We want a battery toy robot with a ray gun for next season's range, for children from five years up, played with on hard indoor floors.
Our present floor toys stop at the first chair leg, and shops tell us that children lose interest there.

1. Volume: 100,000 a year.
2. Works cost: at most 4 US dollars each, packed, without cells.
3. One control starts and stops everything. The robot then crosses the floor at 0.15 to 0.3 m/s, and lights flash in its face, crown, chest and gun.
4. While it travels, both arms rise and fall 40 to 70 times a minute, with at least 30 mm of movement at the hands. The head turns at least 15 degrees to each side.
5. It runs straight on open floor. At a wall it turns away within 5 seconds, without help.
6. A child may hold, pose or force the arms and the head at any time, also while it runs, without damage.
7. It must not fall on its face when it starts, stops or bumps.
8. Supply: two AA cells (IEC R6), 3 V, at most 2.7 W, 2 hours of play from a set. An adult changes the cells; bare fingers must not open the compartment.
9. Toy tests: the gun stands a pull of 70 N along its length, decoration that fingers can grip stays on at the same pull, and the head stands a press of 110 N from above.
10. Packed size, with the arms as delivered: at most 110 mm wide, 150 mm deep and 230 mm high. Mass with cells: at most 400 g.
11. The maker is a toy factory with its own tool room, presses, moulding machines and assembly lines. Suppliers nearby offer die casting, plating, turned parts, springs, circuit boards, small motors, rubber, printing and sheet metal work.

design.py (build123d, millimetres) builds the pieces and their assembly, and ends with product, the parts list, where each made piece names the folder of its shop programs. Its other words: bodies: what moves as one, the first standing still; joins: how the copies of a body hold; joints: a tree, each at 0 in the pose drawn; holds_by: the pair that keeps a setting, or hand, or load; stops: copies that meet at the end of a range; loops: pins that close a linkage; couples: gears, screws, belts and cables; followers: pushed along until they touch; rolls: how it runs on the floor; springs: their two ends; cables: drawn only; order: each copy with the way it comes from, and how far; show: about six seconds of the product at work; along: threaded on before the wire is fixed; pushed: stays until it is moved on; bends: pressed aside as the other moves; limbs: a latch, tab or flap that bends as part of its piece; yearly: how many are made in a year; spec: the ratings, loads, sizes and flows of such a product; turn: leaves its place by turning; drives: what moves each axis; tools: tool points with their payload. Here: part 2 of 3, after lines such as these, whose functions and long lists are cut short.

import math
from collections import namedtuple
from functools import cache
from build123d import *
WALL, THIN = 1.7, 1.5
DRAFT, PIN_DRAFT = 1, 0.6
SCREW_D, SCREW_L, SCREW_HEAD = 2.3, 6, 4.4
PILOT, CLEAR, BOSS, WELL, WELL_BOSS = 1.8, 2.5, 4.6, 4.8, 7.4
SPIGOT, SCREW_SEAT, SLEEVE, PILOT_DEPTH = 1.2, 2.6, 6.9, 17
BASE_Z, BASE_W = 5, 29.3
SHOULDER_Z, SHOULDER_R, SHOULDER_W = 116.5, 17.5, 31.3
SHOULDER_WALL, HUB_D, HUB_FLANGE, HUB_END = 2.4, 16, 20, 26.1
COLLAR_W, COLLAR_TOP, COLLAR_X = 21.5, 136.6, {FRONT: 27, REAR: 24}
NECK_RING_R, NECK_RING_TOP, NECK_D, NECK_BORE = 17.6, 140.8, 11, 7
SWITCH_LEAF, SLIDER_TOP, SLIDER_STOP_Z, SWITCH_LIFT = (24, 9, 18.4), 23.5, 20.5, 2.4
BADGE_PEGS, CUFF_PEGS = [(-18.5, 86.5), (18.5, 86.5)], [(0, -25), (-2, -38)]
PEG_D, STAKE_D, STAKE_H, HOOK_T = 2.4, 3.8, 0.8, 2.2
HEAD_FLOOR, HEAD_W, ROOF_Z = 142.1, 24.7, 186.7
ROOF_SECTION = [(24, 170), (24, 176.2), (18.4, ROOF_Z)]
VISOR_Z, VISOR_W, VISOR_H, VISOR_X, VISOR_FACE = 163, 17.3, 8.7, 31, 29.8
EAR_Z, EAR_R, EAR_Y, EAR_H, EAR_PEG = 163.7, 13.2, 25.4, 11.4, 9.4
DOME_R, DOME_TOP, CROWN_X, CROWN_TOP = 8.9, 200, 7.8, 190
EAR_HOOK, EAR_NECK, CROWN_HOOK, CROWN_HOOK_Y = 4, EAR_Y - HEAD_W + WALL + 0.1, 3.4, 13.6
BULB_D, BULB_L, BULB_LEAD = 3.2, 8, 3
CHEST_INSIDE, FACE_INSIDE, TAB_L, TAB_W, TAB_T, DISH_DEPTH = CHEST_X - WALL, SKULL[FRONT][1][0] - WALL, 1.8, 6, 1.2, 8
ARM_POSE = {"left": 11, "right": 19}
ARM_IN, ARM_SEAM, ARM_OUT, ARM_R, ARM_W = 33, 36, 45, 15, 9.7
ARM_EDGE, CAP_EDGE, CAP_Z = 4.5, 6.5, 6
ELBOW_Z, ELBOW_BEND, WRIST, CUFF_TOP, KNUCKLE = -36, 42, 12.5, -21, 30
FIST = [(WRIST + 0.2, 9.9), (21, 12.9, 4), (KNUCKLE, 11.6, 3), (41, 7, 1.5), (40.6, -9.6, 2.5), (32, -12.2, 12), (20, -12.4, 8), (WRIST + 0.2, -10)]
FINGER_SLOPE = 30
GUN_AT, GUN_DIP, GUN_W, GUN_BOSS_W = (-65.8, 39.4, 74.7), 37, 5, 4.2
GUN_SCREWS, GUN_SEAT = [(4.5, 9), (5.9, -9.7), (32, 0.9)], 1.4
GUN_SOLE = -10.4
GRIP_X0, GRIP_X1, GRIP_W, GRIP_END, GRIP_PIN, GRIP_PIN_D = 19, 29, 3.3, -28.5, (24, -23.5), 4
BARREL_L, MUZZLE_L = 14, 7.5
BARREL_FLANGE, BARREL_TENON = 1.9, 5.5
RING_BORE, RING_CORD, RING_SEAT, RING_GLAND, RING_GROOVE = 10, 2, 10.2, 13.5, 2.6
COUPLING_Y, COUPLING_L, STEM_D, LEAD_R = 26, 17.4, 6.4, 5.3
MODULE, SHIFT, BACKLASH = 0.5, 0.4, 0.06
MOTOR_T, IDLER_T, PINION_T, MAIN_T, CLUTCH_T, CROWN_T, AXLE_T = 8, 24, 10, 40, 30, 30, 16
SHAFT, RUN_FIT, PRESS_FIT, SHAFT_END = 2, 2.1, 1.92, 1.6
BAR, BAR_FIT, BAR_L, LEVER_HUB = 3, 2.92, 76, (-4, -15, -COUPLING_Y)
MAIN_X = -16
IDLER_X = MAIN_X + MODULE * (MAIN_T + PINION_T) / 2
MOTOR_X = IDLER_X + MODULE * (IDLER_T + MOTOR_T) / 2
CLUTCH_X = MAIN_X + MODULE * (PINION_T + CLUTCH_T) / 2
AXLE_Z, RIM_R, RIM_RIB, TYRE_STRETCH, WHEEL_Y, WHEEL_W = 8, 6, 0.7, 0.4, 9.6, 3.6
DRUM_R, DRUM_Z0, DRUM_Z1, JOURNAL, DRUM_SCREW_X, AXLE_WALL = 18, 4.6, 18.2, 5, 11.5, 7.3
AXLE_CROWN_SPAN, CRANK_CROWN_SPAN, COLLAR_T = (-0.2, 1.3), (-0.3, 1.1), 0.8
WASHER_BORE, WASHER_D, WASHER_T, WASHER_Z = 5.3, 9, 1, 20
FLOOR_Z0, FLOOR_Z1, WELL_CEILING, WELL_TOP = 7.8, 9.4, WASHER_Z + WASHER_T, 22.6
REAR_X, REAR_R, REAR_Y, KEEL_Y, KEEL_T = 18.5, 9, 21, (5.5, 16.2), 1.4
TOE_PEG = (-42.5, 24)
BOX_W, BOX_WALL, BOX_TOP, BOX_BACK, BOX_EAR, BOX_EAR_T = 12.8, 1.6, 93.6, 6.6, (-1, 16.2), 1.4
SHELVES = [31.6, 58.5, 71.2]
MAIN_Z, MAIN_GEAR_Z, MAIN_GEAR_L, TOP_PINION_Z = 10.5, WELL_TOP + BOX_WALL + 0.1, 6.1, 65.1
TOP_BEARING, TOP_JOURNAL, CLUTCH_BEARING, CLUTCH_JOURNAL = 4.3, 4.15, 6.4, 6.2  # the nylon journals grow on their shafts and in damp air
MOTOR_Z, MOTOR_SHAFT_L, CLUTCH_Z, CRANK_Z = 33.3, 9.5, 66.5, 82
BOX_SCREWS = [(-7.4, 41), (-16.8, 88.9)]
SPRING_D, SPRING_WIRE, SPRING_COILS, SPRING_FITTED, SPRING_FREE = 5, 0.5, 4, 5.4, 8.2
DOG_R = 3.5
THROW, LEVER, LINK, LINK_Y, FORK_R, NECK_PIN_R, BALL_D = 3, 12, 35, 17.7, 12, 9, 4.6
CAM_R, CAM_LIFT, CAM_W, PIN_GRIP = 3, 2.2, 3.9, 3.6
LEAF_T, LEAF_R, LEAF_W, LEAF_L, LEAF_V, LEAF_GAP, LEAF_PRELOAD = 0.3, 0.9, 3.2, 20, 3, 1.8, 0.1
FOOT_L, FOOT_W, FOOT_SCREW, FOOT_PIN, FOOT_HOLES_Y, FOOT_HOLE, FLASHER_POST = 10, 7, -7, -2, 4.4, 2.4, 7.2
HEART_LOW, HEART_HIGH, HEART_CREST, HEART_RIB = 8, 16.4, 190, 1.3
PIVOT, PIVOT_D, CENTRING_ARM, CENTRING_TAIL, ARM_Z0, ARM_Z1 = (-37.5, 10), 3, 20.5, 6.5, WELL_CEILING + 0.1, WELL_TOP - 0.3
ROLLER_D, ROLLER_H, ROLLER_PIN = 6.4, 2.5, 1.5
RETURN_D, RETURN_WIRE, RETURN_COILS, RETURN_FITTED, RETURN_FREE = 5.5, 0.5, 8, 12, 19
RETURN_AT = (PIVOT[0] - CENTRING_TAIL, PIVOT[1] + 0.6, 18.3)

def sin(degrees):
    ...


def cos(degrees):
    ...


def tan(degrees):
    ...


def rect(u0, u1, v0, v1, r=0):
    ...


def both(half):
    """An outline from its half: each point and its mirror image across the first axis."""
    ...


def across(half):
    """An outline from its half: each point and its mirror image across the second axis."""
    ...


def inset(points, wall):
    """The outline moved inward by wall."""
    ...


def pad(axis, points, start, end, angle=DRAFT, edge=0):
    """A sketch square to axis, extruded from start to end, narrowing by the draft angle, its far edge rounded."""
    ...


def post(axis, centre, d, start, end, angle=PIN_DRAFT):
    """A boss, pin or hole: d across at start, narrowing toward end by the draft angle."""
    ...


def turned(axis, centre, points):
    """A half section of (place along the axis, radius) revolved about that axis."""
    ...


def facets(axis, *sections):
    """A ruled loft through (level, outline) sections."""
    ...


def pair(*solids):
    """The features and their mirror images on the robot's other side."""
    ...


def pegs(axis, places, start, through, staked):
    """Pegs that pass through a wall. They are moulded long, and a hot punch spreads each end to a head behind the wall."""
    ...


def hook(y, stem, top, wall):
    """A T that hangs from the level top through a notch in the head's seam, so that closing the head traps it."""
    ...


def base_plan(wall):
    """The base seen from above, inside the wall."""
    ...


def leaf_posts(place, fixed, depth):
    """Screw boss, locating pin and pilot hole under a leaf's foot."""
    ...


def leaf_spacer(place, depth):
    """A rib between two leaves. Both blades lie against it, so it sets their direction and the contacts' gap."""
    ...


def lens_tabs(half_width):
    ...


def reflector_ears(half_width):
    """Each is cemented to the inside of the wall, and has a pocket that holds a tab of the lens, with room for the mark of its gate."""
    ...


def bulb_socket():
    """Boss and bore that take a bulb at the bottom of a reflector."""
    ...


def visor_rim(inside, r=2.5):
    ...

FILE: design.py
def make_visor():
    """Two eyes of concentric ribs, a field of studs between them and a lip below. z = 0 is the inside of the face."""
    back, face = VISOR_FACE - FACE_INSIDE, VISOR_FACE - FACE_INSIDE + 1.3
    ridges = [p for r in [7.3 - 1.1 * k for k in range(6)] for p in ((face, r + 0.45), (face + 0.25, r), (face, r - 0.45))]
    with BuildPart() as visor:
        add([pad("z", visor_rim(0), -TAB_T, face, PIN_DRAFT, 0.4), *lens_tabs(VISOR_W)])
        add([turned("z", (x, 0), [(face - 0.3, 0), (face - 0.3, 7.75), *ridges, (face, 0)]) for x in (-8.8, 8.8)])
        add(pad("z", [(-12, -8), (12, -8), (11, -5.6, 1.5), (-11, -5.6, 1.5)], face - 0.1, face + 0.4, 15))
        with Locations(*[(x, y, face) for x, y in ((0, -4.4), (0, 4.4), (-1, 6), (1, 6), (0, 7.4), (-2, 7.3), (2, 7.3))]):
            Cone(0.7, 0.2, 0.3, align=(Align.CENTER, Align.CENTER, Align.MIN))
        add(pad("z", visor_rim(1.2, 1.3), -TAB_T, back), mode=Mode.SUBTRACT)
    return visor.part


def make_visor_reflector():
    (boss, bore), rim, back = bulb_socket(), -TAB_T, -2 * TAB_T
    with BuildPart() as dish:
        add([pad("z", visor_rim(0), rim, back), facets("z", (back, visor_rim(0.8, 1.5)), (-DISH_DEPTH, rect(-7, 7, -4, 4, 1.5))), boss, *reflector_ears(VISOR_W)])
        add([facets("z", (rim, visor_rim(1.4, 1.2)), (1.2 - DISH_DEPTH, rect(-6.3, 6.3, -3.1, 3.1, 1.2))), bore], mode=Mode.SUBTRACT)
    return dish.part


def make_dome():
    height, top = DOME_TOP - ROOF_Z, DOME_R - 0.2
    with BuildPart() as dome:
        add(turned("z", (0, 0), [(0, DOME_R - 1.6), (0, DOME_R + 0.8), (1, DOME_R + 0.8), (1, DOME_R - 0.1), (height, top - 0.2, top - 0.4), (height, 0),
                                 (height - 1.3, 0), (height - 1.3, top - 1.7, top - 1.9)]))
        flute = turned("z", (DOME_R - 0.55, 0), [(0.5, 0), (0.5, 0.65), (5.5, 0.5), (7.5, 0)])
        add([flute.rotate(Axis.Z, 15 * k) for k in range(24)])
    return dome.part


def crown_section(grow):
    """The roof's front view, as the crown trim straddles it."""
    (y0, z0), (y1, z1) = ROOF_SECTION[1:]
    return inset(across([(y0 + (y0 - y1) * 0.5, z0 - (z1 - z0) * 0.5), (y1, z1)]), -grow)


def make_crown_trim():
    foot = 177.4
    with BuildPart() as trim:
        add(pad("x", crown_section(1.7), -10, 10, 0) & pad("y", across([(6.2, foot), (CROWN_X, CROWN_TOP - 1.5), (CROWN_X, CROWN_TOP)]), -30, 30, 0))
        add(post("z", (0, 0), 2 * DOME_R + 4.4, ROOF_Z + 0.02, CROWN_TOP - 0.6, 0))
        add(pair(*[pad("z", rect(-CROWN_X + 0.2, CROWN_X - 0.2, y, y + 1.6), ROOF_Z + 1.2, CROWN_TOP - 0.3, 6) for y in (12.4, 15, 17.6)]))
        add(pair(*[pad("z", rect(way * (CROWN_X - 1.7), way * (CROWN_X - 0.1), 9.5, 19.3), ROOF_Z + 1.2, CROWN_TOP + 0.2, 6) for way in (-1, 1)]))
        add([pad("x", crown_section(0.02), -15, 15, 0), post("z", (0, 0), 2 * DOME_R + 0.6, ROOF_Z, CROWN_TOP, 0),
             post("z", (0, 0), 2 * DOME_R + 1.9, ROOF_Z, ROOF_Z + 1.1, 0)], mode=Mode.SUBTRACT)
        add([hook(way * CROWN_HOOK_Y, CROWN_HOOK, ROOF_Z + 0.02, WALL + 0.1) for way in (-1, 1)])
    return trim.part


def make_ear():
    """Its axis is z, and y is up on the head."""
    drum = [(0, 0), (0, EAR_R), (5, EAR_R - 0.15), (5.1, EAR_R - 0.6), (9, EAR_R - 0.65), (9.1, EAR_R - 1.1), (EAR_H, EAR_R - 1.15, 0.6), (EAR_H, 7.4), (EAR_H + 0.9, 7), (EAR_H + 0.9, 0)]
    ladder = pad("x", [(-11.8, EAR_H - 1), (-11.7, EAR_H + 3), (-5, EAR_H + 3), (1.8, EAR_H + 1.5), (2, EAR_H - 1)], -5, 5, 0) & pad("z", rect(-3.9, 3.9, -15, 5), EAR_H - 1, 16, 3)
    with BuildPart() as ear:
        add([turned("z", (0, 0), drum), ladder])
        add([pad("z", rect(-3.2, 3.2, y - 0.5, y + 0.5), EAR_H + 1, EAR_H + h, 5) for y, h in ((-10.8, 3.4), (-8, 3.4), (-5.2, 3.4), (-2.4, 2.8), (0.4, 2.2))])
        add([pad("z", rect(-4.6, 4.6, 11, 17.2), 0.4, 8.2, edge=0.4), pad("z", rect(-2.2, 2.2, 16.5, 19.5), 0.4, 7.4, edge=0.6), pad("z", rect(-4.6, 4.6, -17.2, -11), 0.4, 8.2, edge=0.8)])
        add(pad("z", rect(-0.9, 0.9, 12.8, 15.2), 8, 8.8, 10))
        beads = [post("z", (EAR_R - 0.65, 0), 1, 4.5, 6.2, 3), post("z", (EAR_R - 1.2, 0), 1, 8.6, 10.2, 3)]
        add([bead.rotate(Axis.Z, 10 * k + 5) for bead in beads for k in range(36) if abs(cos(10 * k + 5)) > 0.45])
        web = pad("z", rect(-HOOK_T / 2, HOOK_T / 2, -EAR_HOOK / 2 - 1.4, EAR_HOOK / 2 + 1.4), 0, EAR_H, -PIN_DRAFT)
        ribs = pair(pad("z", rect(-1.4, 1.4, EAR_PEG - 1.4, EAR_R), 0, EAR_H, -PIN_DRAFT))  # they carry the pegs, which take an arm's knock
        room = post("z", (0, 0), 2 * EAR_R - 3.4, 0, EAR_H - THIN, 5).cut(web, *ribs)
        add([room, pad("z", rect(-2.4, 2.4, -7.7, -3.7), EAR_H - THIN - 0.1, EAR_H + 1.2), *[pad("z", rect(-3.1, 3.1, y, y + 2.4), 0, 6.7) for y in (13.4, -15.8)]], mode=Mode.SUBTRACT)
        add([hook(0, EAR_HOOK, 0, EAR_NECK), *[post("z", (0, way * EAR_PEG), PEG_D, 0, -2.5, 0) for way in (-1, 1)]])
    return ear.part


def neck_bore():
    """The way for the head's leads."""
    return post("z", (0, 0), NECK_BORE + 0.3, 160, 131)


def make_neck():
    """Flanged journal with a groove for the O-ring that carries the head along, and the ball pin that the fork rocks."""
    r, low, high, ball = NECK_D / 2, COLLAR_TOP - WALL - 0.4, HEAD_FLOOR + RING_GROOVE - 0.05, SHOULDER_Z + FORK_R
    with BuildPart() as neck:
        add(turned("z", (0, 0), [(low - 2.4, 0), (low - 2.2, 11), (low - 0.2, 11), (low, r), (NECK_RING_TOP + 0.05, r), (NECK_RING_TOP + 0.12, 8), (HEAD_FLOOR - 0.1, 8),
                                 (HEAD_FLOOR - 0.05, RING_SEAT / 2), (high, RING_SEAT / 2), (high + 0.05, 7.6), (high + 1.4, 7.6), (high + 1.6, 0)]))
        add(pad("z", rect(-12, 0, -12, 12), low - 3, low, 0) - post("z", (0, 0), NECK_D, low - 4, low + 1, 0), mode=Mode.SUBTRACT)  # only the rear half of the lower flange stays
        add(post("z", (0, -NECK_PIN_R), BALL_D - 1, ball, low - 0.3, 0))
        with Locations((0, -NECK_PIN_R, ball)):
            Sphere(BALL_D / 2)
        add(neck_bore(), mode=Mode.SUBTRACT)
    return neck.part


# ---------------------------------------------------------------- arms and gun

FOREARM = Pos(0, 0, ELBOW_Z) * Rot(0, 90 + ELBOW_BEND, 0)  # x along the forearm, z down from it


def forearm(points):
    """Points given along the forearm from the elbow, and up from its middle."""
    return [(-p[0] * sin(ELBOW_BEND) - p[1] * cos(ELBOW_BEND), ELBOW_Z - p[0] * cos(ELBOW_BEND) + p[1] * sin(ELBOW_BEND), *p[2:]) for p in points]


def limb_outline(top=None):
    """Shoulder, upper arm and forearm; with top, only what lies below that level."""
    kink, flank = ARM_W * tan(ELBOW_BEND / 2), ARM_R * tan(15)
    waist = -flank - (ARM_R - ARM_W) / tan(30)
    shoulder = [(ARM_W, top), (-ARM_W, top)] if top else across([(ARM_W, waist, 20), (ARM_R, -flank, ARM_R), (ARM_R, ARM_R, ARM_R)])
    return [*shoulder, (-ARM_W, ELBOW_Z + kink, 2.5), *forearm([(18.5, ARM_W), (18.5, -ARM_W)]), (ARM_W, ELBOW_Z - kink, 8)]


def arm_screws():
    """Each screw's place, and the level of its head's seat."""
    return [(forearm([(35, -2)])[0], ARM_IN + 1.4), ((0, -14), ARM_IN + 2)]


def fingers(wall):
    """All that lies outside the sloping backs of the fingers."""
    y = ARM_OUT + 0.3 - wall / cos(FINGER_SLOPE)
    return FOREARM * pad("z", [(KNUCKLE - 5, y + 5 * tan(FINGER_SLOPE)), (KNUCKLE + 15, y - 15 * tan(FINGER_SLOPE)), (KNUCKLE + 15, 55)], -20, 20, 0)


def gun_place(hand="right"):
    """The gun in the frame of the right arm."""
    return arm_place(hand).inverse() * Pos(GUN_AT) * Rot(0, -GUN_DIP, 0)


def arm_place(hand):
    return Pos(0, 0, SHOULDER_Z) * Rot(0, ARM_POSE[hand], 0)


def grip_notch():
    """The way for the gun's grip into the fist."""
    return gun_place() * pad("y", rect(GRIP_X0 - 0.15, GRIP_X1 + 0.15, GRIP_END - 0.3, GUN_SOLE + 2), ARM_SEAM - GUN_AT[1], GRIP_W + 0.1, PIN_DRAFT)


def grip_rails(start, end):
    """Two ribs on a wall of the fist, on which a side of the grip lies."""
    return [gun_place() * pad("y", rect(x, x + 1.2, GRIP_END + 1, GUN_SOLE - 1.2), start, end, 0) for x in (GRIP_X0 + 0.2, GRIP_X1 - 1.4)]


def arm_room(wall, start, end):
    fist = pad("y", inset(forearm(FIST), wall), start, end)
    return pad("y", inset(limb_outline(), wall), start, end, edge=CAP_EDGE - wall if end > 40 else 0).fuse(fist - fingers(wall) if end > 40 else fist)


def cuff_holes(face):
    return [post("y", at, PEG_D + 0.1, face - 2, face + 2, 0) for at in CUFF_PEGS]


def arm_outer(hand):
    lines = [FOREARM * Pos(KNUCKLE, ARM_OUT + 0.3, n) * Rot(0, 0, -FINGER_SLOPE) * pad("x", [(0.2, -0.6), (-0.35, 0), (0.2, 0.6)], 0, 11.5, 0) for n in (-2.8, 1.8, 6.4)]
    r, mouth = RING_GLAND / 2, COUPLING_Y + COUPLING_L - RING_GROOVE - 1
    socket = [(mouth, r + 0.45), (mouth + 0.6, r + 0.03), (ARM_OUT - 1, r - 0.02), (ARM_OUT - 1, r + 1.45), (mouth, r + 1.4)]
    with BuildPart() as half:
        add([pad("y", limb_outline(), ARM_SEAM, ARM_OUT, edge=CAP_EDGE), pad("y", limb_outline(), ARM_SEAM, ARM_OUT, edge=ARM_EDGE) & pad("y", rect(-40, 20, -60, CAP_Z), ARM_SEAM, 50)])
        add((pad("y", forearm(FIST), ARM_SEAM, ARM_OUT + 0.3, edge=0.6) - fingers(0)).cut(*lines))
        add(arm_room(THIN, ARM_SEAM, ARM_OUT - THIN), mode=Mode.SUBTRACT)
        bosses = [post("y", at, BOSS, seat + 1.2, ARM_OUT - 1, -PIN_DRAFT) - fingers(0.7) for at, seat in arm_screws()]
        add([*bosses, turned("y", (0, 0), socket)])
        add([*[post("y", at, PILOT, seat, seat + SCREW_L + 0.5, 0) for at, seat in arm_screws()], *cuff_holes(ARM_OUT)], mode=Mode.SUBTRACT)
        if hand == "right":
            wall, floor = ARM_OUT - 1 - GUN_AT[1], ARM_IN + THIN + 0.2 - GUN_AT[1]
            add(grip_notch(), mode=Mode.SUBTRACT)
            add([*grip_rails(GRIP_W + 0.1, wall), gun_place() * post("y", GRIP_PIN, GRIP_PIN_D, floor, wall, -PIN_DRAFT)])  # the pin goes through the grip
            add(gun_place() * post("y", GRIP_PIN, PILOT, floor, wall - 0.2), mode=Mode.SUBTRACT)
        else:
            mirror(about=Plane.XZ, mode=Mode.REPLACE)
    return half.part


def hub_room():
    return post("y", (0, 0), HUB_D - 3.1, ARM_SEAM, HUB_END + 2.2)


def arm_inner(hand):
    """The hub's groove takes the wall of the shoulder, so the body holds the arm against a pull and a push from the side."""
    floor, r, flange, inside = ARM_IN + THIN, HUB_D / 2, HUB_FLANGE / 2, SHOULDER_W - SHOULDER_WALL - 0.4
    hub = [(ARM_IN, 0), (ARM_IN, flange), (SHOULDER_W + 0.2, flange), (SHOULDER_W + 0.2, r), (inside, r), (inside, flange - 0.1), (HUB_END, flange - 0.2), (HUB_END, 0)]
    with BuildPart() as half:
        add([pad("y", limb_outline(), ARM_SEAM, ARM_IN, edge=1), pad("y", forearm(FIST), ARM_SEAM, ARM_IN, edge=1)])
        add([arm_room(THIN + 0.1, floor, ARM_SEAM + 1.2), turned("y", (0, 0), hub)])  # lip and hub
        add([arm_room(THIN + 1.2, ARM_SEAM + 1.2, floor), hub_room()], mode=Mode.SUBTRACT)
        add([post("y", at, WELL_BOSS - 0.6, floor - 0.2, seat + 1.2, 0) for at, seat in arm_screws()])
        add([post("y", at, d, ARM_IN - 1, end, 0) for at, seat in arm_screws() for d, end in ((WELL, seat), (CLEAR, seat + 1.2))], mode=Mode.SUBTRACT)
        add([turned("y", (0, 0), bore_section(STEM_D + 0.3, HUB_END + 2.2, HUB_END)), *cuff_holes(ARM_IN)], mode=Mode.SUBTRACT)
        if hand == "right":
            (x, z), low, high = GRIP_PIN, floor - GUN_AT[1], -GRIP_W - 0.1
            add([grip_notch(), post("y", (0, -LEAD_R), 2, HUB_END, HUB_END + 2.2, 0)], mode=Mode.SUBTRACT)  # way for the gun's leads
            add([*grip_rails(low, high), gun_place() * (pad("y", rect(GRIP_X0 + 0.5, GRIP_X1 - 0.5, z - 3.3, z + 3.3), low, high, 0) - post("y", (x, z), GRIP_PIN_D + 0.15, low, high, 0))])
        else:
            mirror(about=Plane.XZ, mode=Mode.REPLACE)
    return half.part


def make_left_arm_outer():
    return arm_outer("left")


def make_right_arm_outer():
    return arm_outer("right")


def make_left_arm_inner():
    return arm_inner("left")


def make_right_arm_inner():
    return arm_inner("right")


def make_arm_coupling():
    """Its stem is the arm's pivot and has a blind socket for the shoulder shaft; the O-ring on its seat carries the arm along."""
    flange, seat, rim, r = COUPLING_L - RING_GROOVE, RING_SEAT / 2, RING_GLAND / 2 - 0.15, STEM_D / 2
    depth = BAR_L / 2 - COUPLING_Y
    with BuildPart() as coupling:
        add(turned("z", (0, 0), [(0, 0), (0, r - 0.3), (0.3, r), (flange - 1.2, r + 0.14), (flange - 1.2, rim), (flange, rim), (flange, seat), (COUPLING_L, seat), (COUPLING_L, 0)]))
        add([bar_socket("z", 0, depth), turned("z", (0, 0), [(COUPLING_L, 0), (COUPLING_L, 3.7), (flange, 3.6), (flange - 0.2, 2), (depth + 1.4, 1.8), (depth + 1.4, 0)])], mode=Mode.SUBTRACT)
        add(pad("z", rect(rim - 0.6, rim + 1, -5, 5), 0, COUPLING_L, 0), mode=Mode.SUBTRACT)  # a flat keeps the gate's mark off the socket
    return coupling.part


def sleeve(grow, face, edge):
    """The arm's half toward face, grown all round; toward the body it stays clear of the shoulder boss."""
    return pad("y", inset(limb_outline(CUFF_TOP + 8), -grow), ARM_SEAM, max(face + math.copysign(grow, face - ARM_SEAM), SHOULDER_W + 0.1), edge=edge)


def cuff_limits():
    """Between its upper and lower end."""
    return [(-16, CUFF_TOP), (-16, -30), *forearm([(WRIST, 16), (WRIST, -16)]), (16, -45), (16, CUFF_TOP)]


def cuff(face, edge):
    """Half of the ribbed sleeve round the elbow, still solid."""
    end = face + math.copysign(4, face - ARM_SEAM)
    bands = [*[rect(-14, 14, z - 1.9, z) for z in [CUFF_TOP - 0.2 - 2.8 * k for k in range(4)]], *[forearm(rect(s - 2.5, s, -14, 14)) for s in (WRIST - 0.2, WRIST - 3.7)]]
    ribs = sleeve(2, face, edge)
    return [sleeve(1.15, face, edge) & pad("y", cuff_limits(), ARM_SEAM, end), *[ribs & pad("y", band, ARM_SEAM, end) for band in bands]]


def armour(hand, staked=True):
    """The cuff's outer half, with the long plate that runs up to the shoulder."""
    seat = ARM_OUT + 0.03
    with BuildPart() as part:
        add(cuff(ARM_OUT, 3.5))
        add([pad("y", rect(-5.9, 6.9, -8, 6.6), seat + 0.9, 49, 35), pad("y", rect(-5.7, 6.1, -19, -3.5), seat + 0.9, 49.3, 28), pad("y", rect(-5.5, 5.9, -36.5, -15), seat + 0.9, 48.2, 35)])
        add(pad("y", [(-5.9, 6.6), (6.9, 6.6), (6.9, -8), (6.1, -9), (6.1, -23), (-5.7, -23), (-5.9, -8)], seat, seat + 0.9, 0))
        add(turned("y", (0.5, -40), [(ARM_OUT + 1, 0), (ARM_OUT + 1, 1.8), (ARM_OUT + 2.4, 1.7, 1.2), (ARM_OUT + 2.4, 0)]))
        add([sleeve(0.03, ARM_OUT, ARM_EDGE), pad("y", rect(-3.2, 3.8, -15, 3.5), seat, 47.2, 25)], mode=Mode.SUBTRACT)
        add(pegs("y", CUFF_PEGS, seat, ARM_OUT - THIN, staked))
        if hand == "left":
            mirror(about=Plane.XZ, mode=Mode.REPLACE)
    return part.part


def inner_cuff(hand, staked=True):
    with BuildPart() as part:
        add(cuff(ARM_IN, 1.6))
        add(sleeve(0.03, ARM_IN, 1), mode=Mode.SUBTRACT)
        add(pegs("y", CUFF_PEGS, ARM_IN - 0.03, ARM_IN + THIN, staked))
        if hand == "left":
            mirror(about=Plane.XZ, mode=Mode.REPLACE)
    return part.part


def make_left_armour():
    return armour("left")


def make_right_armour():
    return armour("right")


def make_left_cuff():
    return inner_cuff("left")


def make_right_cuff():
    return inner_cuff("right")


def make_shoulder_ring():
    """Its axis is z; the arm leaves through the gap at -y."""
    with BuildPart() as ring:
        add(turned("z", (0, 0), [(0, HUB_FLANGE / 2 + 0.1), (0, 17.4), (1.7, 17.35), (1.8, 16.5), (4.8, 16.3), (4.8, ARM_R + 0.25), (1.1, ARM_R + 0.1), (1.1, HUB_FLANGE / 2 + 0.1)]))
        tooth = pad("z", rect(16, 17.25, -0.55, 0.55), 1.6, 3.8, 3)
        add([tooth.rotate(Axis.Z, 7.5 * k - 37.5) for k in range(35)])
        add(pad("z", rect(-12.3, 12.3, -20, 0), 1.1, 6, -DRAFT) - post("z", (0, 0), 22, 0, 7, 0), mode=Mode.SUBTRACT)
    return ring.part


def barrel_section(height, width):
    return both([(-height, -width * 0.5), (-height + width * 0.5, -width), (height - width * 0.5, -width), (height, -width * 0.5)])


def gun_room():
    """The inside of the gun's right half, with the seats of barrel and bulb and the way for the leads."""
    root = [(v, u) for u, v in barrel_section(6.35, 4.15)]
    return [pad("x", root, -2, 0.5, 0) & pad("y", rect(-5, 5, -10, 10), 0, 10, 0), pad("y", rect(0, BARREL_FLANGE + 0.1, -7, 7), 0, 4.5, PIN_DRAFT),
            post("x", (0, 0), BULB_D + 0.06, 1, 4, 0), pad("y", rect(3.4, 9.6, -5.2, 4), 0, GUN_W - THIN), pad("y", rect(9, 16, -2.3, 2.3), 0, 2.3),
            pad("y", [(14.8, -8.6), (27.8, -8.6), (27.8, 1.6), (26.4, 3.3), (14.8, 3.3)], 0, GUN_W - THIN), pad("y", rect(GRIP_X0 + 1.6, GRIP_X1 - 1.6, GRIP_PIN[1] + 3.8, -8), 0, GRIP_W - 1.6),
            pad("y", rect(GRIP_X1 - 2, GRIP_X1 + 1, GRIP_PIN[1] + 3.8, GRIP_PIN[1] + 6), 0, 1.1), post("y", GRIP_PIN, GRIP_PIN_D + 0.3, 0, GRIP_W)]


def gun_half(hand):
    body = [(13.2, 4.8, 0.8), (27.3, 4.8, 0.8), (29.5, 2), (29.5, -4), (31.3, -7.4), (29.5, GUN_SOLE), (14.6, GUN_SOLE + 0.3), (13.2, -6)]
    with BuildPart() as half:
        add([pad("y", body, 0, GUN_W, edge=0.6), pad("y", rect(1, 11, -7, 5.4), 0, GUN_W - 0.2, edge=1.2), pad("y", rect(10, 14, -3.8, 3.8), 0, 3.8, edge=1),
             pad("y", rect(-1.4, 3.1, -8.2, 8.2), 0, 5.7, edge=1), pad("y", [(11.5, -12.2), (13.8, -7), (16.5, -7), (16.5, -10.8)], 0, 1.6),
             pad("y", [(GRIP_X0, GUN_SOLE + 1), (GRIP_X0, GRIP_END, 2.5), (GRIP_X1, GRIP_END, 2.5), (GRIP_X1, GUN_SOLE + 1)], 0, GRIP_W, PIN_DRAFT)])
        add([post("y", at, 6.8, 0, SCREW_L - GUN_SEAT + 0.2 if hand == "right" else GUN_BOSS_W, DRAFT) for at in GUN_SCREWS])
        add([*[pad("y", rect(3, 10, z - 0.55, z + 0.55), GUN_W - 1, GUN_W + 0.5, 6) for z in (-5.2, -3, -0.8, 1.4, 3.6)],
             pad("y", rect(13.6, 27, 2.9, 4.3), GUN_W - 0.5, GUN_W + 0.4, 10),
             *[pad("y", rect(15.5, 29, z - 0.8, z + 0.8), GUN_W - 0.5, GUN_W + 0.6, 10) for z in (-3, -6.3)], post("y", (23.6, 0.4), 3.4, GUN_W - 0.5, GUN_W + 0.7, 15)])
        add(gun_room(), mode=Mode.SUBTRACT)
        if hand == "right":
            add([post("y", at, PILOT, 0, 7, -PIN_DRAFT) for at in GUN_SCREWS], mode=Mode.SUBTRACT)
        else:
            add([post("y", at, d, start, 7, -PIN_DRAFT) for at in GUN_SCREWS for d, start in ((CLEAR, 0), (WELL - 0.2, GUN_SEAT))], mode=Mode.SUBTRACT)
            mirror(about=Plane.XZ, mode=Mode.REPLACE)
    return half.part


def make_gun_left():
    return gun_half("left")


def make_gun_right():
    return gun_half("right")


def make_barrel():
    """Its axis is z, and x is up on the gun."""
    with BuildPart() as barrel:
        add([pad("z", rect(-6.9, 6.9, -4.35, 4.35), -BARREL_FLANGE, -0.1, 0), pad("z", barrel_section(6.3, 4.1), -0.1, BARREL_L, 3),
             pad("z", rect(-3.95, 3.95, -2.15, 2.15), BARREL_L, BARREL_L + BARREL_TENON, PIN_DRAFT)])
        add(pad("z", barrel_section(5, 2.8), -BARREL_FLANGE, BARREL_L - 1.3, 3), mode=Mode.SUBTRACT)
        add(pad("z", rect(-2.7, 2.7, -1, 1), BARREL_L - 1.4, BARREL_L + BARREL_TENON - 1.2), mode=Mode.SUBTRACT)
    return barrel.part


def make_muzzle():
    with BuildPart() as muzzle:
        add(pad("z", rect(-5.7, 5.7, -3.7, 3.7, 1), 0, MUZZLE_L, 2, 0.4))
        add(pad("y", [(5, 0), (7.9, 0), (7.7, 3.5, 3), (5.2, MUZZLE_L - 0.6)], -2, 2, 0) & pad("z", rect(0, 10, -1.4, 1.4), 0, MUZZLE_L))
        add([pad("z", rect(-4, 4, -2.2, 2.2), 0, MUZZLE_L - THIN, PIN_DRAFT), pad("z", rect(-2.6, 2.6, -1.5, 1.5, 1.4), 3, MUZZLE_L, 0)], mode=Mode.SUBTRACT)
    return muzzle.part


def bore_section(d, start, end):
    """A plain bore with a lead-in at its start."""
    way = math.copysign(1, end - start)
    return [(start, 0), (start, d / 2 + 0.3), (start + 0.3 * way, d / 2), (end, d / 2), (end, 0)]


# ---------------------------------------------------------------- gears and shafts

def involute(degrees):
    return tan(degrees) - math.radians(degrees)


def gear_sizes(teeth):
    """Pitch, base, root and tip radius. Pinions are shifted out, and their wheels in."""
    r = MODULE * teeth / 2
    shift = SHIFT if teeth <= PINION_T else -SHIFT
    return r, r * cos(20), r + MODULE * (shift - 1.25), r + MODULE * (1.1 if shift > 0 else 1 + shift)


def half_tooth(teeth, radius):
    """Half the angle that a tooth takes up at that radius, in degrees."""
    r, base_r, _, _ = gear_sizes(teeth)
    thick = MODULE * (math.pi / 2 + 2 * tan(20) * (SHIFT if teeth <= PINION_T else -SHIFT)) - BACKLASH
    return math.degrees(thick / (2 * r) + involute(20) - involute(math.degrees(math.acos(min(base_r / radius, 1)))))

def spur(teeth, z0, z1, phase=0):
    """Involute teeth; with phase 0 one points along x."""
    _, base_r, root, tip = gear_sizes(teeth)
    start, edges = max(base_r, root), []

    def spot(radius, angle):
        return Vector(radius * cos(angle), radius * sin(angle), z0)

    for k in range(teeth):
        middle = 360 * (k + phase) / teeth
        rise, fall = [[spot(r, middle + way * half_tooth(teeth, r)) for r in (start, (start + tip) / 2, tip)] for way in (-1, 1)]
        feet = [spot(root, middle + way * half_tooth(teeth, start) + turn) for way, turn in ((-1, 0), (1, 0), (-1, 360 / teeth))]
        edges += [Edge.make_three_point_arc(*rise), Edge.make_line(rise[2], fall[2]), Edge.make_three_point_arc(*fall[::-1]), Edge.make_line(*feet[1:])]
        if start > root:
            edges += [Edge.make_line(feet[0], rise[0]), Edge.make_line(fall[0], feet[1])]
    return Solid.extrude(Face(Wire(edges)), (0, 0, z1 - z0))


def crown_teeth(teeth, pinion, phase, span):
    """Face teeth about z for a pinion whose axis lies in z = 0; each section is the rack that the pinion asks at that radius."""
    _, base_r, root, tip = gear_sizes(pinion)
    sections = []
    for radius in [MODULE * teeth / 2 + off for off in span]:
        rolling = radius * pinion / teeth
        lean = max(tan(math.degrees(math.acos(base_r / rolling))), tan(17))
        half = math.pi * radius / teeth - rolling * math.radians(half_tooth(pinion, rolling)) - BACKLASH
        top = max(root + 0.3, rolling - (half - 0.1) / lean)
        sections.append((radius, across([(half + (tip + 0.2 - rolling) * lean, tip + 0.2), (half + (top - rolling) * lean, top)])))
    tooth = facets("x", *sections)
    return [tooth.rotate(Axis.Z, 360 * (k + phase) / teeth) for k in range(teeth)]


def bore(d, z0, z1):
    return turned("z", (0, 0), bore_section(d, z0, z1))


def hub(d, z0, z1):
    return post("z", (0, 0), d, z0, z1)


def make_motor_pinion():
    """Pressed on until its hub is flush with the end of the motor's shaft."""
    with BuildPart() as gear:
        add([spur(MOTOR_T, 3.2, 7.2, 0.5), hub(4, 3.2, 0)])
        add(bore(SHAFT - 0.05, 7.2, 0), mode=Mode.SUBTRACT)
    return gear.part


def make_idler():
    with BuildPart() as gear:
        add([spur(PINION_T, 0, 3.2, 0.5), spur(IDLER_T, 3.2, 5.6), hub(4.2, 5.6, 7)])
        add(bore(RUN_FIT, 0, 7), mode=Mode.SUBTRACT)
    return gear.part


def make_main_gear():
    """Pressed on from below, up to the shaft's collar."""
    with BuildPart() as gear:
        add([spur(MAIN_T, 0.3, 2.8), hub(4.6, 2.8, MAIN_GEAR_L), hub(7, 0.3, 0)])
        add(turned("z", (0, 0), [(2.8, 2.6), (1.8, 2.8), (1.8, 7.6), (2.8, 7.8)]), mode=Mode.SUBTRACT)
        add(bore(PRESS_FIT, MAIN_GEAR_L, 0), mode=Mode.SUBTRACT)
    return gear.part


def make_top_pinion():
    """Its blind bore stops on the shaft's end, and its hub is the shaft's upper journal."""
    with BuildPart() as gear:
        add([spur(PINION_T, 0, 4.6), post("z", (0, 0), TOP_JOURNAL, 4.6, 7.6, 0)])
        add(bore(PRESS_FIT, 0, MAIN_Z + RODS["main_shaft"].length - TOP_PINION_Z), mode=Mode.SUBTRACT)
    return gear.part


def make_turret_pinion():
    with BuildPart() as gear:
        add(spur(MOTOR_T, 0, 4))
        add(bore(SHAFT_END - 0.05, 4, 0), mode=Mode.SUBTRACT)
    return gear.part


def make_clutch_wheel():
    """Runs free on its shaft; the spring presses its three dimples on the pinion's dogs."""
    with BuildPart() as gear:
        add([spur(CLUTCH_T, 0, 2.6, 0.5), hub(3.8, 0, -1.5)])
        with Locations((0, 0, 2.6)), PolarLocations(DOG_R, 3):
            Cone(0.45, 1.25, 0.8, align=(Align.CENTER, Align.CENTER, Align.MAX), mode=Mode.SUBTRACT)
        add(bore(RUN_FIT, 2.6, -1.5), mode=Mode.SUBTRACT)
    return gear.part


def make_clutch_pinion():
    with BuildPart() as gear:
        add([hub(10, 0, 1.9), post("z", (0, 0), CLUTCH_JOURNAL, 1.9, 3.9, 0), spur(PINION_T, 3.9, 7.6)])
        with PolarLocations(DOG_R, 3):
            Cone(0.53, 1.23, 0.7, align=(Align.CENTER, Align.CENTER, Align.MAX))
        add(bore(PRESS_FIT, 0, 7.6), mode=Mode.SUBTRACT)
    return gear.part


def crown_face(pinion):
    """How far a crown's disc stands off its pinion's axis."""
    return gear_sizes(pinion)[3] + 0.12


def crown_disc(teeth, span):
    return MODULE * teeth + 2 * span[1] + 0.2


def crown(teeth, pinion, phase, hub_end, span):
    face = crown_face(pinion)
    with BuildPart() as gear:
        add([hub(crown_disc(teeth, span), face, face + 1.5), hub(4.6, face + 1.5, hub_end), *crown_teeth(teeth, pinion, phase, span)])
        add([bore(PRESS_FIT, hub_end, face), bore(PRESS_FIT, face, face + 1)], mode=Mode.SUBTRACT)
    return gear.part


def make_crank_crown():
    return crown(CROWN_T, PINION_T, 0.5, BOX_W - BOX_WALL - 0.15, CRANK_CROWN_SPAN)


def make_axle_crown():
    return crown(AXLE_T, MOTOR_T, 0.5, AXLE_COLLAR_Y, AXLE_CROWN_SPAN)


def rod(length, collar=None, end=0):
    """A wire shaft along z with chamfered ends; collar: the start and diameter of an upset; end: how far its start is necked down."""
    r, first = SHAFT / 2, SHAFT_END / 2 if end else SHAFT / 2
    section = [(0, 0), (0, first - 0.25), (0.25, first), *([(end, first), (end, r)] if end else [])]
    if collar:
        z, wide = collar
        upset = [(z, wide / 2, 0.25), (z + COLLAR_T, wide / 2, 0.25), (z + COLLAR_T, r)]
        section = [*section, (z, r), *upset] if z else [(0, 0), *upset]
    with BuildPart() as shaft:
        add(turned("z", (0, 0), [*section, (length - 0.25, r), (length, r - 0.25), (length, 0)]))
    return shaft.part


# Each pressed hub stops on a collar, a shoulder or the floor of its bore, or ends flush, and crosses no knurl but its own.
# The knurls are drawn smooth
Rod = namedtuple("Rod", "length collar end knurls", defaults=(None, 0, ()))
CAM_END_Y, AXLE_START_Y, AXLE_COLLAR_Y = BOX_W + 0.2 + CAM_W, -13.3, AXLE_WALL - 0.15 - COLLAR_T
RODS = {"main_shaft": Rod(61, (MAIN_GEAR_Z + MAIN_GEAR_L - MAIN_Z, 3.6), 4, [(0.3, 3.7), (14, 19.4), (55.2, 60.7)]),
        "clutch_shaft": Rod(18.4, (2, 5.2), 0, [(11.2, 18.1)]),
        "crank_shaft": Rod(33.4, (CAM_END_Y - crown_face(PINION_T), 3.6), CAM_W, [(0.3, 3.6), (6.4, 13.2), (30.2, 33.1)]),
        "drive_axle": Rod(27, (AXLE_COLLAR_Y - AXLE_START_Y, 3.6), 0, [(16.2, 19.3), (23, 26.7)]),
        "rear_axle": Rod(53.5),
        "link_pin": Rod(3 + PIN_GRIP, (0, 4), 0, [(3.3, 6.3)])}


def make_main_shaft():
    return rod(*RODS["main_shaft"][:3])


def make_clutch_shaft():
    return rod(*RODS["clutch_shaft"][:3])


def make_crank_shaft():
    return rod(*RODS["crank_shaft"][:3])


def make_drive_axle():
    return rod(*RODS["drive_axle"][:3])


def make_rear_axle():
    return rod(*RODS["rear_axle"][:3])


def make_link_pin():
    return rod(*RODS["link_pin"][:3])


def make_shoulder_shaft():
    """A square bar: lever and couplings are pushed on by hand, and it carries no pull."""
    with BuildPart() as bar:
        with BuildSketch():
            Rectangle(BAR, BAR)
        extrude(amount=BAR_L)
    return bar.part


def bar_socket(axis, start, end):
    """A square bore with a lead-in at its start. Its draft narrows it until it grips the shoulder shaft over the last 4 mm."""
    throat = start + math.copysign(0.6, end - start)
    loose = BAR_FIT / 2 + abs(end - throat) * tan(PIN_DRAFT)
    return facets(axis, *[(level, rect(-half, half, -half, half)) for level, half in ((start, loose + 0.3), (throat, loose), (end, BAR_FIT / 2))])


def coil(d, wire, length):  # its coils are drawn as a sleeve
    with BuildPart() as spring:
        with BuildSketch():
            Circle(d / 2)
            Circle(d / 2 - wire, mode=Mode.SUBTRACT)
        extrude(amount=length)
    return spring.part


def make_clutch_spring():
    return coil(SPRING_D, SPRING_WIRE, SPRING_FITTED)


# ---------------------------------------------------------------- crank, link and lever

LEVER_PIN = Vector(-LEVER, SHOULDER_Z)
CRANK_CENTRE = Vector(CLUTCH_X, CRANK_Z)
SPAN = LEVER_PIN - CRANK_CENTRE
CRANK_ANGLE = math.degrees(math.atan2(SPAN.Y, SPAN.X) - math.acos((THROW ** 2 + SPAN.length ** 2 - LINK ** 2) / (2 * THROW * SPAN.length)))
CRANK_PIN = CRANK_CENTRE + Vector(cos(CRANK_ANGLE), sin(CRANK_ANGLE)) * THROW
LINK_ANGLE = math.degrees(math.atan2((LEVER_PIN - CRANK_PIN).Y, (LEVER_PIN - CRANK_PIN).X))


def make_crank():
    high = LINK_Y - BOX_W - 0.4
    with BuildPart() as crank:
        add([hub(11.6, 0, 1.5), pad("z", rect(-2.3, THROW + 2.3, -2.3, 2.3, 2.2), 1.5, high)])
        add([bore(PRESS_FIT, 0, RODS["crank_shaft"].length - CAM_END_Y - BOX_W - 0.2), Pos(THROW, 0, 0) * bore(PRESS_FIT, high, high - PIN_GRIP)], mode=Mode.SUBTRACT)
    return crank.part


def make_flasher_cam():
    """Two lobes, so the lamps flash twice a stroke."""
    with BuildPart() as cam:
        with BuildSketch():
            SlotOverall(2 * (CAM_R + CAM_LIFT), 2 * CAM_R, rotation=90)
        extrude(amount=CAM_W, taper=PIN_DRAFT)
        add(bore(SHAFT_END - 0.08, 0, CAM_W), mode=Mode.SUBTRACT)
    return cam.part


def make_link():
    with BuildPart() as link:
        with BuildSketch():
            with Locations((LINK / 2, 0)):
                SlotCenterToCenter(LINK, 5.4)
            with Locations((0, 0), (LINK, 0)):
                Circle(RUN_FIT / 2, mode=Mode.SUBTRACT)
        extrude(amount=1.8)
    return link.part


def make_shoulder_lever():
    """One arm takes the link, the other is the fork that turns the head. Its hub butts against the left coupling."""
    y0, y1, gap, boss_end = -NECK_PIN_R + 1.7, -NECK_PIN_R - 1.3, BALL_D / 2 + 0.1, -LINK_Y + 0.2
    inner, waist, outer = LEVER_HUB
    shape = [(3.6, -3.6, 3), (5.4, FORK_R + 1.4, 0.8), (gap, FORK_R + 1.4), (gap, FORK_R - 3, 1.5), (-gap, FORK_R - 3, 1.5), (-gap, FORK_R + 1.4), (-5.4, FORK_R + 1.4, 0.8),
             (-4.3, 3.4, 2), (-LEVER - 2.7, 2.7, 2.4), (-LEVER - 2.7, -2.7, 2.4)]
    with BuildPart() as lever:
        add([pad("y", shape, y0, y1, PIN_DRAFT), post("y", (0, 0), STEM_D, y0, inner), post("y", (0, 0), STEM_D + 0.2, y1, outer), post("y", (-LEVER, 0), 4.8, y1, boss_end),
             pad("y", rect(-LEVER, 0, -1, 1), y1, -13.8)])
        add([bar_socket("y", inner, waist), bar_socket("y", outer, waist), turned("y", (-LEVER, 0), bore_section(PRESS_FIT, boss_end, boss_end + PIN_GRIP)),
             post("y", (-LEVER, 0), 2.2, y0, boss_end + PIN_GRIP + 1.2)], mode=Mode.SUBTRACT)
    return lever.part


# ---------------------------------------------------------------- gearbox

def flasher_leaf_place(fixed):
    """The flasher leaves stand on the gearbox's right wall, in front of the cam."""
    return Location(Plane((CLUTCH_X - CAM_R - LEAF_V + LEAF_PRELOAD - fixed * LEAF_GAP, BOX_W, CRANK_Z - LEAF_L), (0, 0, 1), (0, 1, 0)))


def gearbox_bearings():
    """Half bearings and motor seats in the rim, about upright axes."""
    return [post("z", (x, 0), d, z0, z1, 0) for x, d, z0, z1 in (
        (MAIN_X, 8.5, 22, 25), (MAIN_X, RUN_FIT, 31, 34), (MAIN_X, 2.8, 58, 61), (MAIN_X, TOP_BEARING, 71, 73.5), (IDLER_X, SHAFT + 0.05, 22, 32.9),
        (MOTOR_X, 5, 22, 25), (MOTOR_X, 6.05, 31, 34), (MOTOR_X, 10.1, 58, 60.7), (CLUTCH_X, RUN_FIT, 58, 61), (CLUTCH_X, CLUTCH_BEARING, 71, 73.5))]


def gearbox_bays():
    """The rooms between the shelves: first stages, main shaft, motor, clutch, crown; and the windows beside main shaft and motor, which let its heat out."""
    floor, (low, middle, high) = WELL_TOP + BOX_WALL, SHELVES
    bays = [[(-27.5, floor), (12.2, floor), (12.2, low), (-19.9, low), (-19.9, floor + 4), (-27.5, floor + 4)], rect(-19.9, -5.5, MOTOR_Z - 0.05, middle),
            rect(MOTOR_X - 7.65, MOTOR_X + 7.65, MOTOR_Z - 0.05, middle), rect(-19.9, 5, middle + 1.7, high), rect(-19.9, 5, high + 1.6, BOX_TOP - BOX_WALL, 2.4)]
    windows = [rect(-18.7, -12, MOTOR_Z + 1.2, 51.5, 1.5), rect(MOTOR_X - 6.4, MOTOR_X + 6.4, MOTOR_Z + 1.2, middle - 3, 1.5)]
    return [pad("y", points, 0, depth, PIN_DRAFT) for rooms, depth in ((bays, BOX_W - BOX_WALL), (windows, BOX_W + 0.5)) for points in rooms]


def gearbox_wells():
    return [post("y", at, WELL, SCREW_SEAT, 15, -PIN_DRAFT) for at in BOX_SCREWS]


def gearbox_half(hand):
    top, middle, nose = BOX_TOP, SHELVES[1], WELL_TOP + 2 * BOX_WALL + 4
    ledge = [(13.8, SLIDER_TOP), (17, SLIDER_TOP), (18, SLIDER_TOP + 0.7), (18, SLIDER_TOP + 1.7), (13.8, SLIDER_TOP + 1.7)]
    stop = [(13.8 - BOX_WALL, WELL_TOP), (13.8 - BOX_WALL, SLIDER_STOP_Z), (13.8, SLIDER_STOP_Z)]  # the rear wall reaches down behind the slider's tail, and takes a push on the knob
    shape = [(-29, WELL_TOP), *stop, *ledge, (13.8, middle - 1), (BOX_BACK, middle - 1), (BOX_BACK, top, 4), (-21.5, top, 4), (-21.5, nose), (-29, nose)]
    right, inside = hand == "right", BOX_W - BOX_WALL
    posts = [leaf_posts(flasher_leaf_place(fixed), fixed, FLASHER_POST) for fixed in (0, 1)]
    with BuildPart() as half:
        add(pad("y", shape, 0, BOX_W, PIN_DRAFT))
        add(gearbox_bays(), mode=Mode.SUBTRACT)
        add(pad("y", rect(BOX_EAR[0] - 3.6, BOX_EAR[0] + 3.6, WELL_TOP, WELL_TOP + BOX_EAR_T), BOX_W - 0.5, BOX_EAR[1] + 3, 0))
        add(pad("z", rect(BOX_EAR[0] - CLEAR / 2, BOX_EAR[0] + CLEAR / 2, BOX_EAR[1] - CLEAR / 2, 25, 1.2), WELL_TOP - 1, WELL_TOP + 2, 0), mode=Mode.SUBTRACT)
        add([post("y", at, BOSS if right else WELL_BOSS - 0.4, -SPIGOT if right else 0, inside + 0.5, -PIN_DRAFT) for at in BOX_SCREWS])
        add([*gearbox_bearings(), post("y", (CLUTCH_X, CRANK_Z), RUN_FIT, 5, 15, 0)], mode=Mode.SUBTRACT)
        if right:
            add([leaf_spacer(flasher_leaf_place(0), 0.5), *[s for adds, _ in posts for s in (adds[0], adds[2])]])
            add([*[post("y", at, PILOT + 0.06, -SPIGOT, 8) for at in BOX_SCREWS], *[hole for _, hole in posts]], mode=Mode.SUBTRACT)
        else:
            add([*gearbox_wells(), *[post("y", at, d, 0, depth, 0) for at in BOX_SCREWS for d, depth in ((BOSS + 0.15, SPIGOT), (CLEAR, SCREW_SEAT))]], mode=Mode.SUBTRACT)
            mirror(about=Plane.XZ, mode=Mode.REPLACE)
    return half.part


def make_gearbox_left():
    return gearbox_half("left")


def make_gearbox_right():
    return gearbox_half("right")


# ---------------------------------------------------------------- floor plate, turret and wheels

def turret_well():
    return post("z", (MAIN_X, 0), 2 * DRUM_R + 1, FLOOR_Z0, WELL_CEILING, DRAFT)


def lever_bearing(radius):
    """Which way the centring lever points while its roller stands that far from the turret's axis."""
    span = Vector(MAIN_X, 0) - Vector(PIVOT)
    return math.degrees(math.atan2(span.Y, span.X) - math.acos((span.length ** 2 + CENTRING_ARM ** 2 - radius ** 2) / (2 * span.length * CENTRING_ARM)))


LEVER_REST = lever_bearing(HEART_LOW)
LEVER_SWING = LEVER_REST - lever_bearing(HEART_HIGH)


def roller_centre(swing=0):
    return Vector(PIVOT) + Vector(CENTRING_ARM, 0).rotate(Axis.Z, LEVER_REST - swing)


def heart(inside):
    """The path of the roller's centre round the turret, moved inward. Its lift is even, so the torque grows up to the crest and the turret steers off a wall."""
    def path(turn, share):
        return (roller_centre(LEVER_SWING * share) - Vector(MAIN_X, 0)).rotate(Axis.Z, -turn * share)

    def flank(turn, share):
        return path(turn, share) + (path(turn, share - 0.001) - path(turn, share + 0.001)).normalized().rotate(Axis.Z, math.copysign(90, turn)) * inside

    notch, crest = [path(HEART_CREST, share) * (1 - depth / radius) for share, depth, radius in ((0, inside + 0.4, HEART_LOW), (1, inside + 0.03, HEART_HIGH))]
    flanks = [[*[flank(turn, k / 10) for k in range(10)], crest] for turn in (HEART_CREST, HEART_CREST - 360)]
    return Face(Wire([edge for points in flanks for edge in (Edge.make_line(notch, points[0]), Edge.make_spline(points))]))


def spring_seat(y, way):
    """Seen from above: a wall at y for an end of the centring spring, with a cheek on each side of it."""
    r = RETURN_D / 2 + 0.15
    return [(RETURN_AT[0] + x, y + way * v) for x, v in across([(r + 1.1, -1.2), (r + 1.1, 2), (r, 2), (r, 0)])]


def lever_room():
    """Where the top of the well is cut away for the centring lever and its roller."""
    return Pos(*PIVOT) * Rot(0, 0, LEVER_REST) * pad("z", rect(3.2, CENTRING_ARM + 2.6, -16, 2.3), DRUM_Z1 - 0.3, WELL_TOP + 1, -DRAFT)


def axle_groove():
    return Pos(REAR_X, 0, 0) * pad("y", across([(RUN_FIT / 2 + 0.05, FLOOR_Z0 - 1), (RUN_FIT / 2, REAR_R + RUN_FIT / 2, 1)]), -25, 25, 0)


def keel_windows():
    """Openings in the hump, through which the cavity forms the keels under the axle."""
    return pair(*[pad("z", rect(REAR_X - 1.15, REAR_X + 1.15, y - KEEL_T / 2 - 0.1, y + KEEL_T / 2 + 0.1), REAR_R - RUN_FIT / 2, 14, -2) for y in KEEL_Y])


def make_floor_plate():
    half, (x, y, z) = KEEL_T / 2, RETURN_AT
    hump = [(REAR_X + u, *v) for u, *v in across([(3.2, FLOOR_Z1), (2.5, REAR_R + 2.7, 1.5)])]
    inner, outer = [math.sqrt((DRUM_R + 0.7) ** 2 - (at - half) ** 2) for at in KEEL_Y]
    runs = [(MAIN_X + inner, REAR_X + REAR_R, KEEL_Y[0]), (MAIN_X + outer, REAR_X + REAR_R, KEEL_Y[1]), (-47, MAIN_X - outer, KEEL_Y[1])]
    keels = [pad("z", rect(start, end, at - half, at + half), REAR_R - RUN_FIT / 2, BASE_Z) for start, end, at in runs]
    gusset = pad("y", [(BOX_EAR[0], FLOOR_Z1), (REAR_X - 2, FLOOR_Z1), (REAR_X - 2, 11.2), (BOX_EAR[0], 17)], 0, 20, 0) & pad("z", rect(-5, 20, KEEL_Y[1] - half, KEEL_Y[1] + half), FLOOR_Z1, 18)
    with BuildPart() as plate:
        add(pad("z", base_plan(WALL + 0.15), FLOOR_Z0, FLOOR_Z1, 0))
        add(pair(pad("z", rect(REAR_X - 10, REAR_X + 10, REAR_Y - 0.2, 35), 0, 20, 0)), mode=Mode.SUBTRACT)
        # The rear axle lies under a hump and over four keels, which together carry the heel
        add(pad("y", hump, 0.2 - REAR_Y, REAR_Y - 0.2, 0) & pad("z", rect(0, 40, 0.2 - REAR_Y, REAR_Y - 0.2), FLOOR_Z1, 13))
        add(axle_groove(), mode=Mode.SUBTRACT)
        add(pair(gusset, *keels))
        add([post("z", (MAIN_X, 0), 2 * DRUM_R + 4.2, FLOOR_Z1, WELL_TOP, DRAFT), post("z", (MAIN_X, 0), 8.4, WELL_TOP, WELL_TOP + 1.4, 0)])
        add(pair(post("z", BOX_EAR, BOSS + 0.4, WELL_TOP, FLOOR_Z1, -PIN_DRAFT), turned("z", TOE_PEG, [(1, 0), (1, 1.5, 0.5), (BASE_Z, 1.65), (BASE_Z + 1, 2.05), (FLOOR_Z0, 2.1), (FLOOR_Z0, 0)])))
        # Pivot of the centring lever, and bed and seat of its spring
        add([post("z", PIVOT, PIVOT_D + 1.6, z - RETURN_D / 2, FLOOR_Z1, -PIN_DRAFT), post("z", PIVOT, PIVOT_D, z - RETURN_D / 2, ARM_Z1),
             pad("z", rect(x - half, x + half, y + 3, y + RETURN_FITTED + 0.5), FLOOR_Z1, z - RETURN_D / 2 - 0.05, PIN_DRAFT),
             pad("z", spring_seat(y + RETURN_FITTED + 0.05, -1), ARM_Z0, FLOOR_Z1, -PIN_DRAFT)])
        add([turret_well(), lever_room(), *keel_windows(), turned("z", (MAIN_X, 0), bore_section(JOURNAL + 0.2, WELL_CEILING, WELL_TOP + 2)),
             *pair(post("z", BOX_EAR, PILOT + 0.06, WELL_TOP, FLOOR_Z1 + 2)), post("z", PIVOT, 2, FLOOR_Z0, z - RETURN_D / 2 - 1.2)], mode=Mode.SUBTRACT)
    return plate.part


def make_centring_lever():
    """Drawn about its pivot. The gearbox above it keeps it on."""
    tip, low = roller_centre() - Vector(PIVOT), RETURN_AT[2] - RETURN_D / 2
    with BuildPart() as lever:
        with BuildSketch(Plane.XY.offset(ARM_Z0)):
            SlotCenterPoint(tip / 2, tip, 3.8)
            SlotCenterPoint((-CENTRING_TAIL / 2, 0), (1 - CENTRING_TAIL, 0), 3)
            Circle(PIVOT_D / 2 + 1.3)
        extrude(amount=ARM_Z1 - ARM_Z0)
        add([post("z", (0, 0), PIVOT_D + 2.6, ARM_Z0, low), post("z", (tip.X, tip.Y), ROLLER_PIN, ARM_Z0, DRUM_Z1 + 0.3, 0),
             Pos(-PIVOT[0], -PIVOT[1], 0) * pad("z", spring_seat(RETURN_AT[1], 1), ARM_Z0, low + 0.3, PIN_DRAFT)])
        add(bore(PIVOT_D + 0.1, low, ARM_Z1), mode=Mode.SUBTRACT)
    return lever.part


def make_centring_roller():
    with BuildPart() as roller:
        add(post("z", (0, 0), ROLLER_D, 0, ROLLER_H, 0))
        chamfer(roller.edges().sort_by(Axis.Z)[0], 0.3)
        add(bore(ROLLER_PIN + 0.1, ROLLER_H, 0), mode=Mode.SUBTRACT)
    return roller.part


def make_centring_spring():
    return coil(RETURN_D, RETURN_WIRE, RETURN_FITTED)


def make_turret_drum():
    ceiling, top = DRUM_Z1 - THIN, MAIN_GEAR_Z - 0.1
    walls = [*pair(pad("z", rect(-20, 20, AXLE_WALL, AXLE_WALL + 1.8), ceiling, DRUM_Z0, PIN_DRAFT)),
             pad("z", rect(-0.8, 0.8, -20, -WHEEL_Y - WHEEL_W - 0.5), ceiling, DRUM_Z0, PIN_DRAFT)]  # the last keeps the free wheel on
    slots = pad("y", [(-1.15, DRUM_Z0 - 1), (1.15, DRUM_Z0 - 1), (RUN_FIT / 2, AXLE_Z + 1.05, 1), (-RUN_FIT / 2, AXLE_Z + 1.05, 1)], -10, 10, 0)
    bosses = [post("z", (way * DRUM_SCREW_X, 0), BOSS, 6.5, ceiling, -PIN_DRAFT) for way in (-1, 1)]
    cam, hollow = [pad("z", heart(ROLLER_D / 2 + rib), DRUM_Z1, WASHER_Z, 0) for rib in (0, HEART_RIB)]
    with BuildPart() as drum:
        add([post("z", (0, 0), 2 * DRUM_R, DRUM_Z0, DRUM_Z1, DRAFT), post("z", (0, 0), JOURNAL, DRUM_Z1, top)])
        chamfer(drum.edges().sort_by(Axis.Z)[-1], 0.3)
        add([cam - hollow, post("z", (0, 0), WASHER_D - 0.4, DRUM_Z1, WASHER_Z, 0)])
        add(post("z", (0, 0), 2 * (DRUM_R - THIN), DRUM_Z0, ceiling, DRAFT).cut(*walls, *bosses, post("z", (0, 0), 4.6, 14.7, 18, -PIN_DRAFT)), mode=Mode.SUBTRACT)
        add([slots, bore(RUN_FIT, top, 14.7), *[post("z", (way * DRUM_SCREW_X, 0), PILOT + 0.06, 6.5, ceiling - 1) for way in (-1, 1)]], mode=Mode.SUBTRACT)
    return drum.part


def make_turret_cover():
    """Its two posts close the axle's slots."""
    with BuildPart() as cover:
        with BuildSketch(Plane.XY.offset(DRUM_Z0)):
            Circle(DRUM_R)
            with Locations(*[(0, way * (WHEEL_Y + WHEEL_W / 2 + 0.1)) for way in (-1, 1)]):
                Rectangle(15.6, WHEEL_W + 1, mode=Mode.SUBTRACT)
        extrude(amount=-THIN)
        add([*pair(pad("z", rect(-1, 1, AXLE_WALL + 0.2, AXLE_WALL + 1.6), DRUM_Z0, AXLE_Z - 1.1, 0)), *[post("z", (way * DRUM_SCREW_X, 0), WELL_BOSS, DRUM_Z0, 6.5) for way in (-1, 1)]])
        add(pad("z", rect(-6, 6, 0.2, 5.8, 1.5), DRUM_Z0 - 1, 1.3, 10))  # a bulge round the crown
        add(post("y", (0, AXLE_Z), crown_disc(AXLE_T, AXLE_CROWN_SPAN) + 0.6, 1.5, 4.6, 0), mode=Mode.SUBTRACT)
        add([post("z", (way * DRUM_SCREW_X, 0), d, 2, z, 0) for way in (-1, 1) for d, z in ((WELL, 5.1), (CLEAR, 7))], mode=Mode.SUBTRACT)
    return cover.part


def turret_wheel(fit, hub_end, bore_end):
    """A rib round the rim keeps the tyre on."""
    r, near, far = RIM_R, WHEEL_W / 3, 2 * WHEEL_W / 3
    with BuildPart() as wheel:
        add(turned("z", (0, 0), [(-0.3, 0), (-0.3, 2.2), (near, 2.3), (near, r - 1.3), (0, r - 1.2), (0, r), (near, r), (near, r + RIM_RIB), (far, r + RIM_RIB), (far, r), (WHEEL_W, r),
                                 (WHEEL_W, r - 1.2), (far, r - 1.3), (far, 2.3), (hub_end, 2.2), (hub_end, 0)]))
        add(bore(fit, -0.3, bore_end), mode=Mode.SUBTRACT)
    return wheel.part


def make_drive_wheel():
    end = AXLE_START_Y + RODS["drive_axle"].length - WHEEL_Y
    return turret_wheel(PRESS_FIT, end + 1, end)


def make_free_wheel():
    return turret_wheel(RUN_FIT, WHEEL_W + 0.3, WHEEL_W + 0.3)


def make_tyre():
    """Oil-proof, since it runs beside greased gears."""
    r, near, far = RIM_R - TYRE_STRETCH, WHEEL_W / 3, 2 * WHEEL_W / 3
    with BuildPart() as tyre:
        add(turned("z", (0, 0), [(0, r), (0, AXLE_Z, 0.6), (WHEEL_W, AXLE_Z, 0.6), (WHEEL_W, r), (far, r), (far, r + RIM_RIB), (near, r + RIM_RIB), (near, r)]))
    return tyre.part


def make_rear_wheel():
    with BuildPart() as wheel:
        add(turned("z", (0, 0), [(0, 0), (0, 2.2), (3.9, 2.3), (3.9, REAR_R - 1.7), (1.5, REAR_R - 1.6), (1.5, REAR_R, 0.5), (5.5, REAR_R - 0.1, 0.8), (5.5, 2.2), (6, 2.1), (6, 0)]))
        add(bore(RUN_FIT, 0, 6), mode=Mode.SUBTRACT)
    return wheel.part
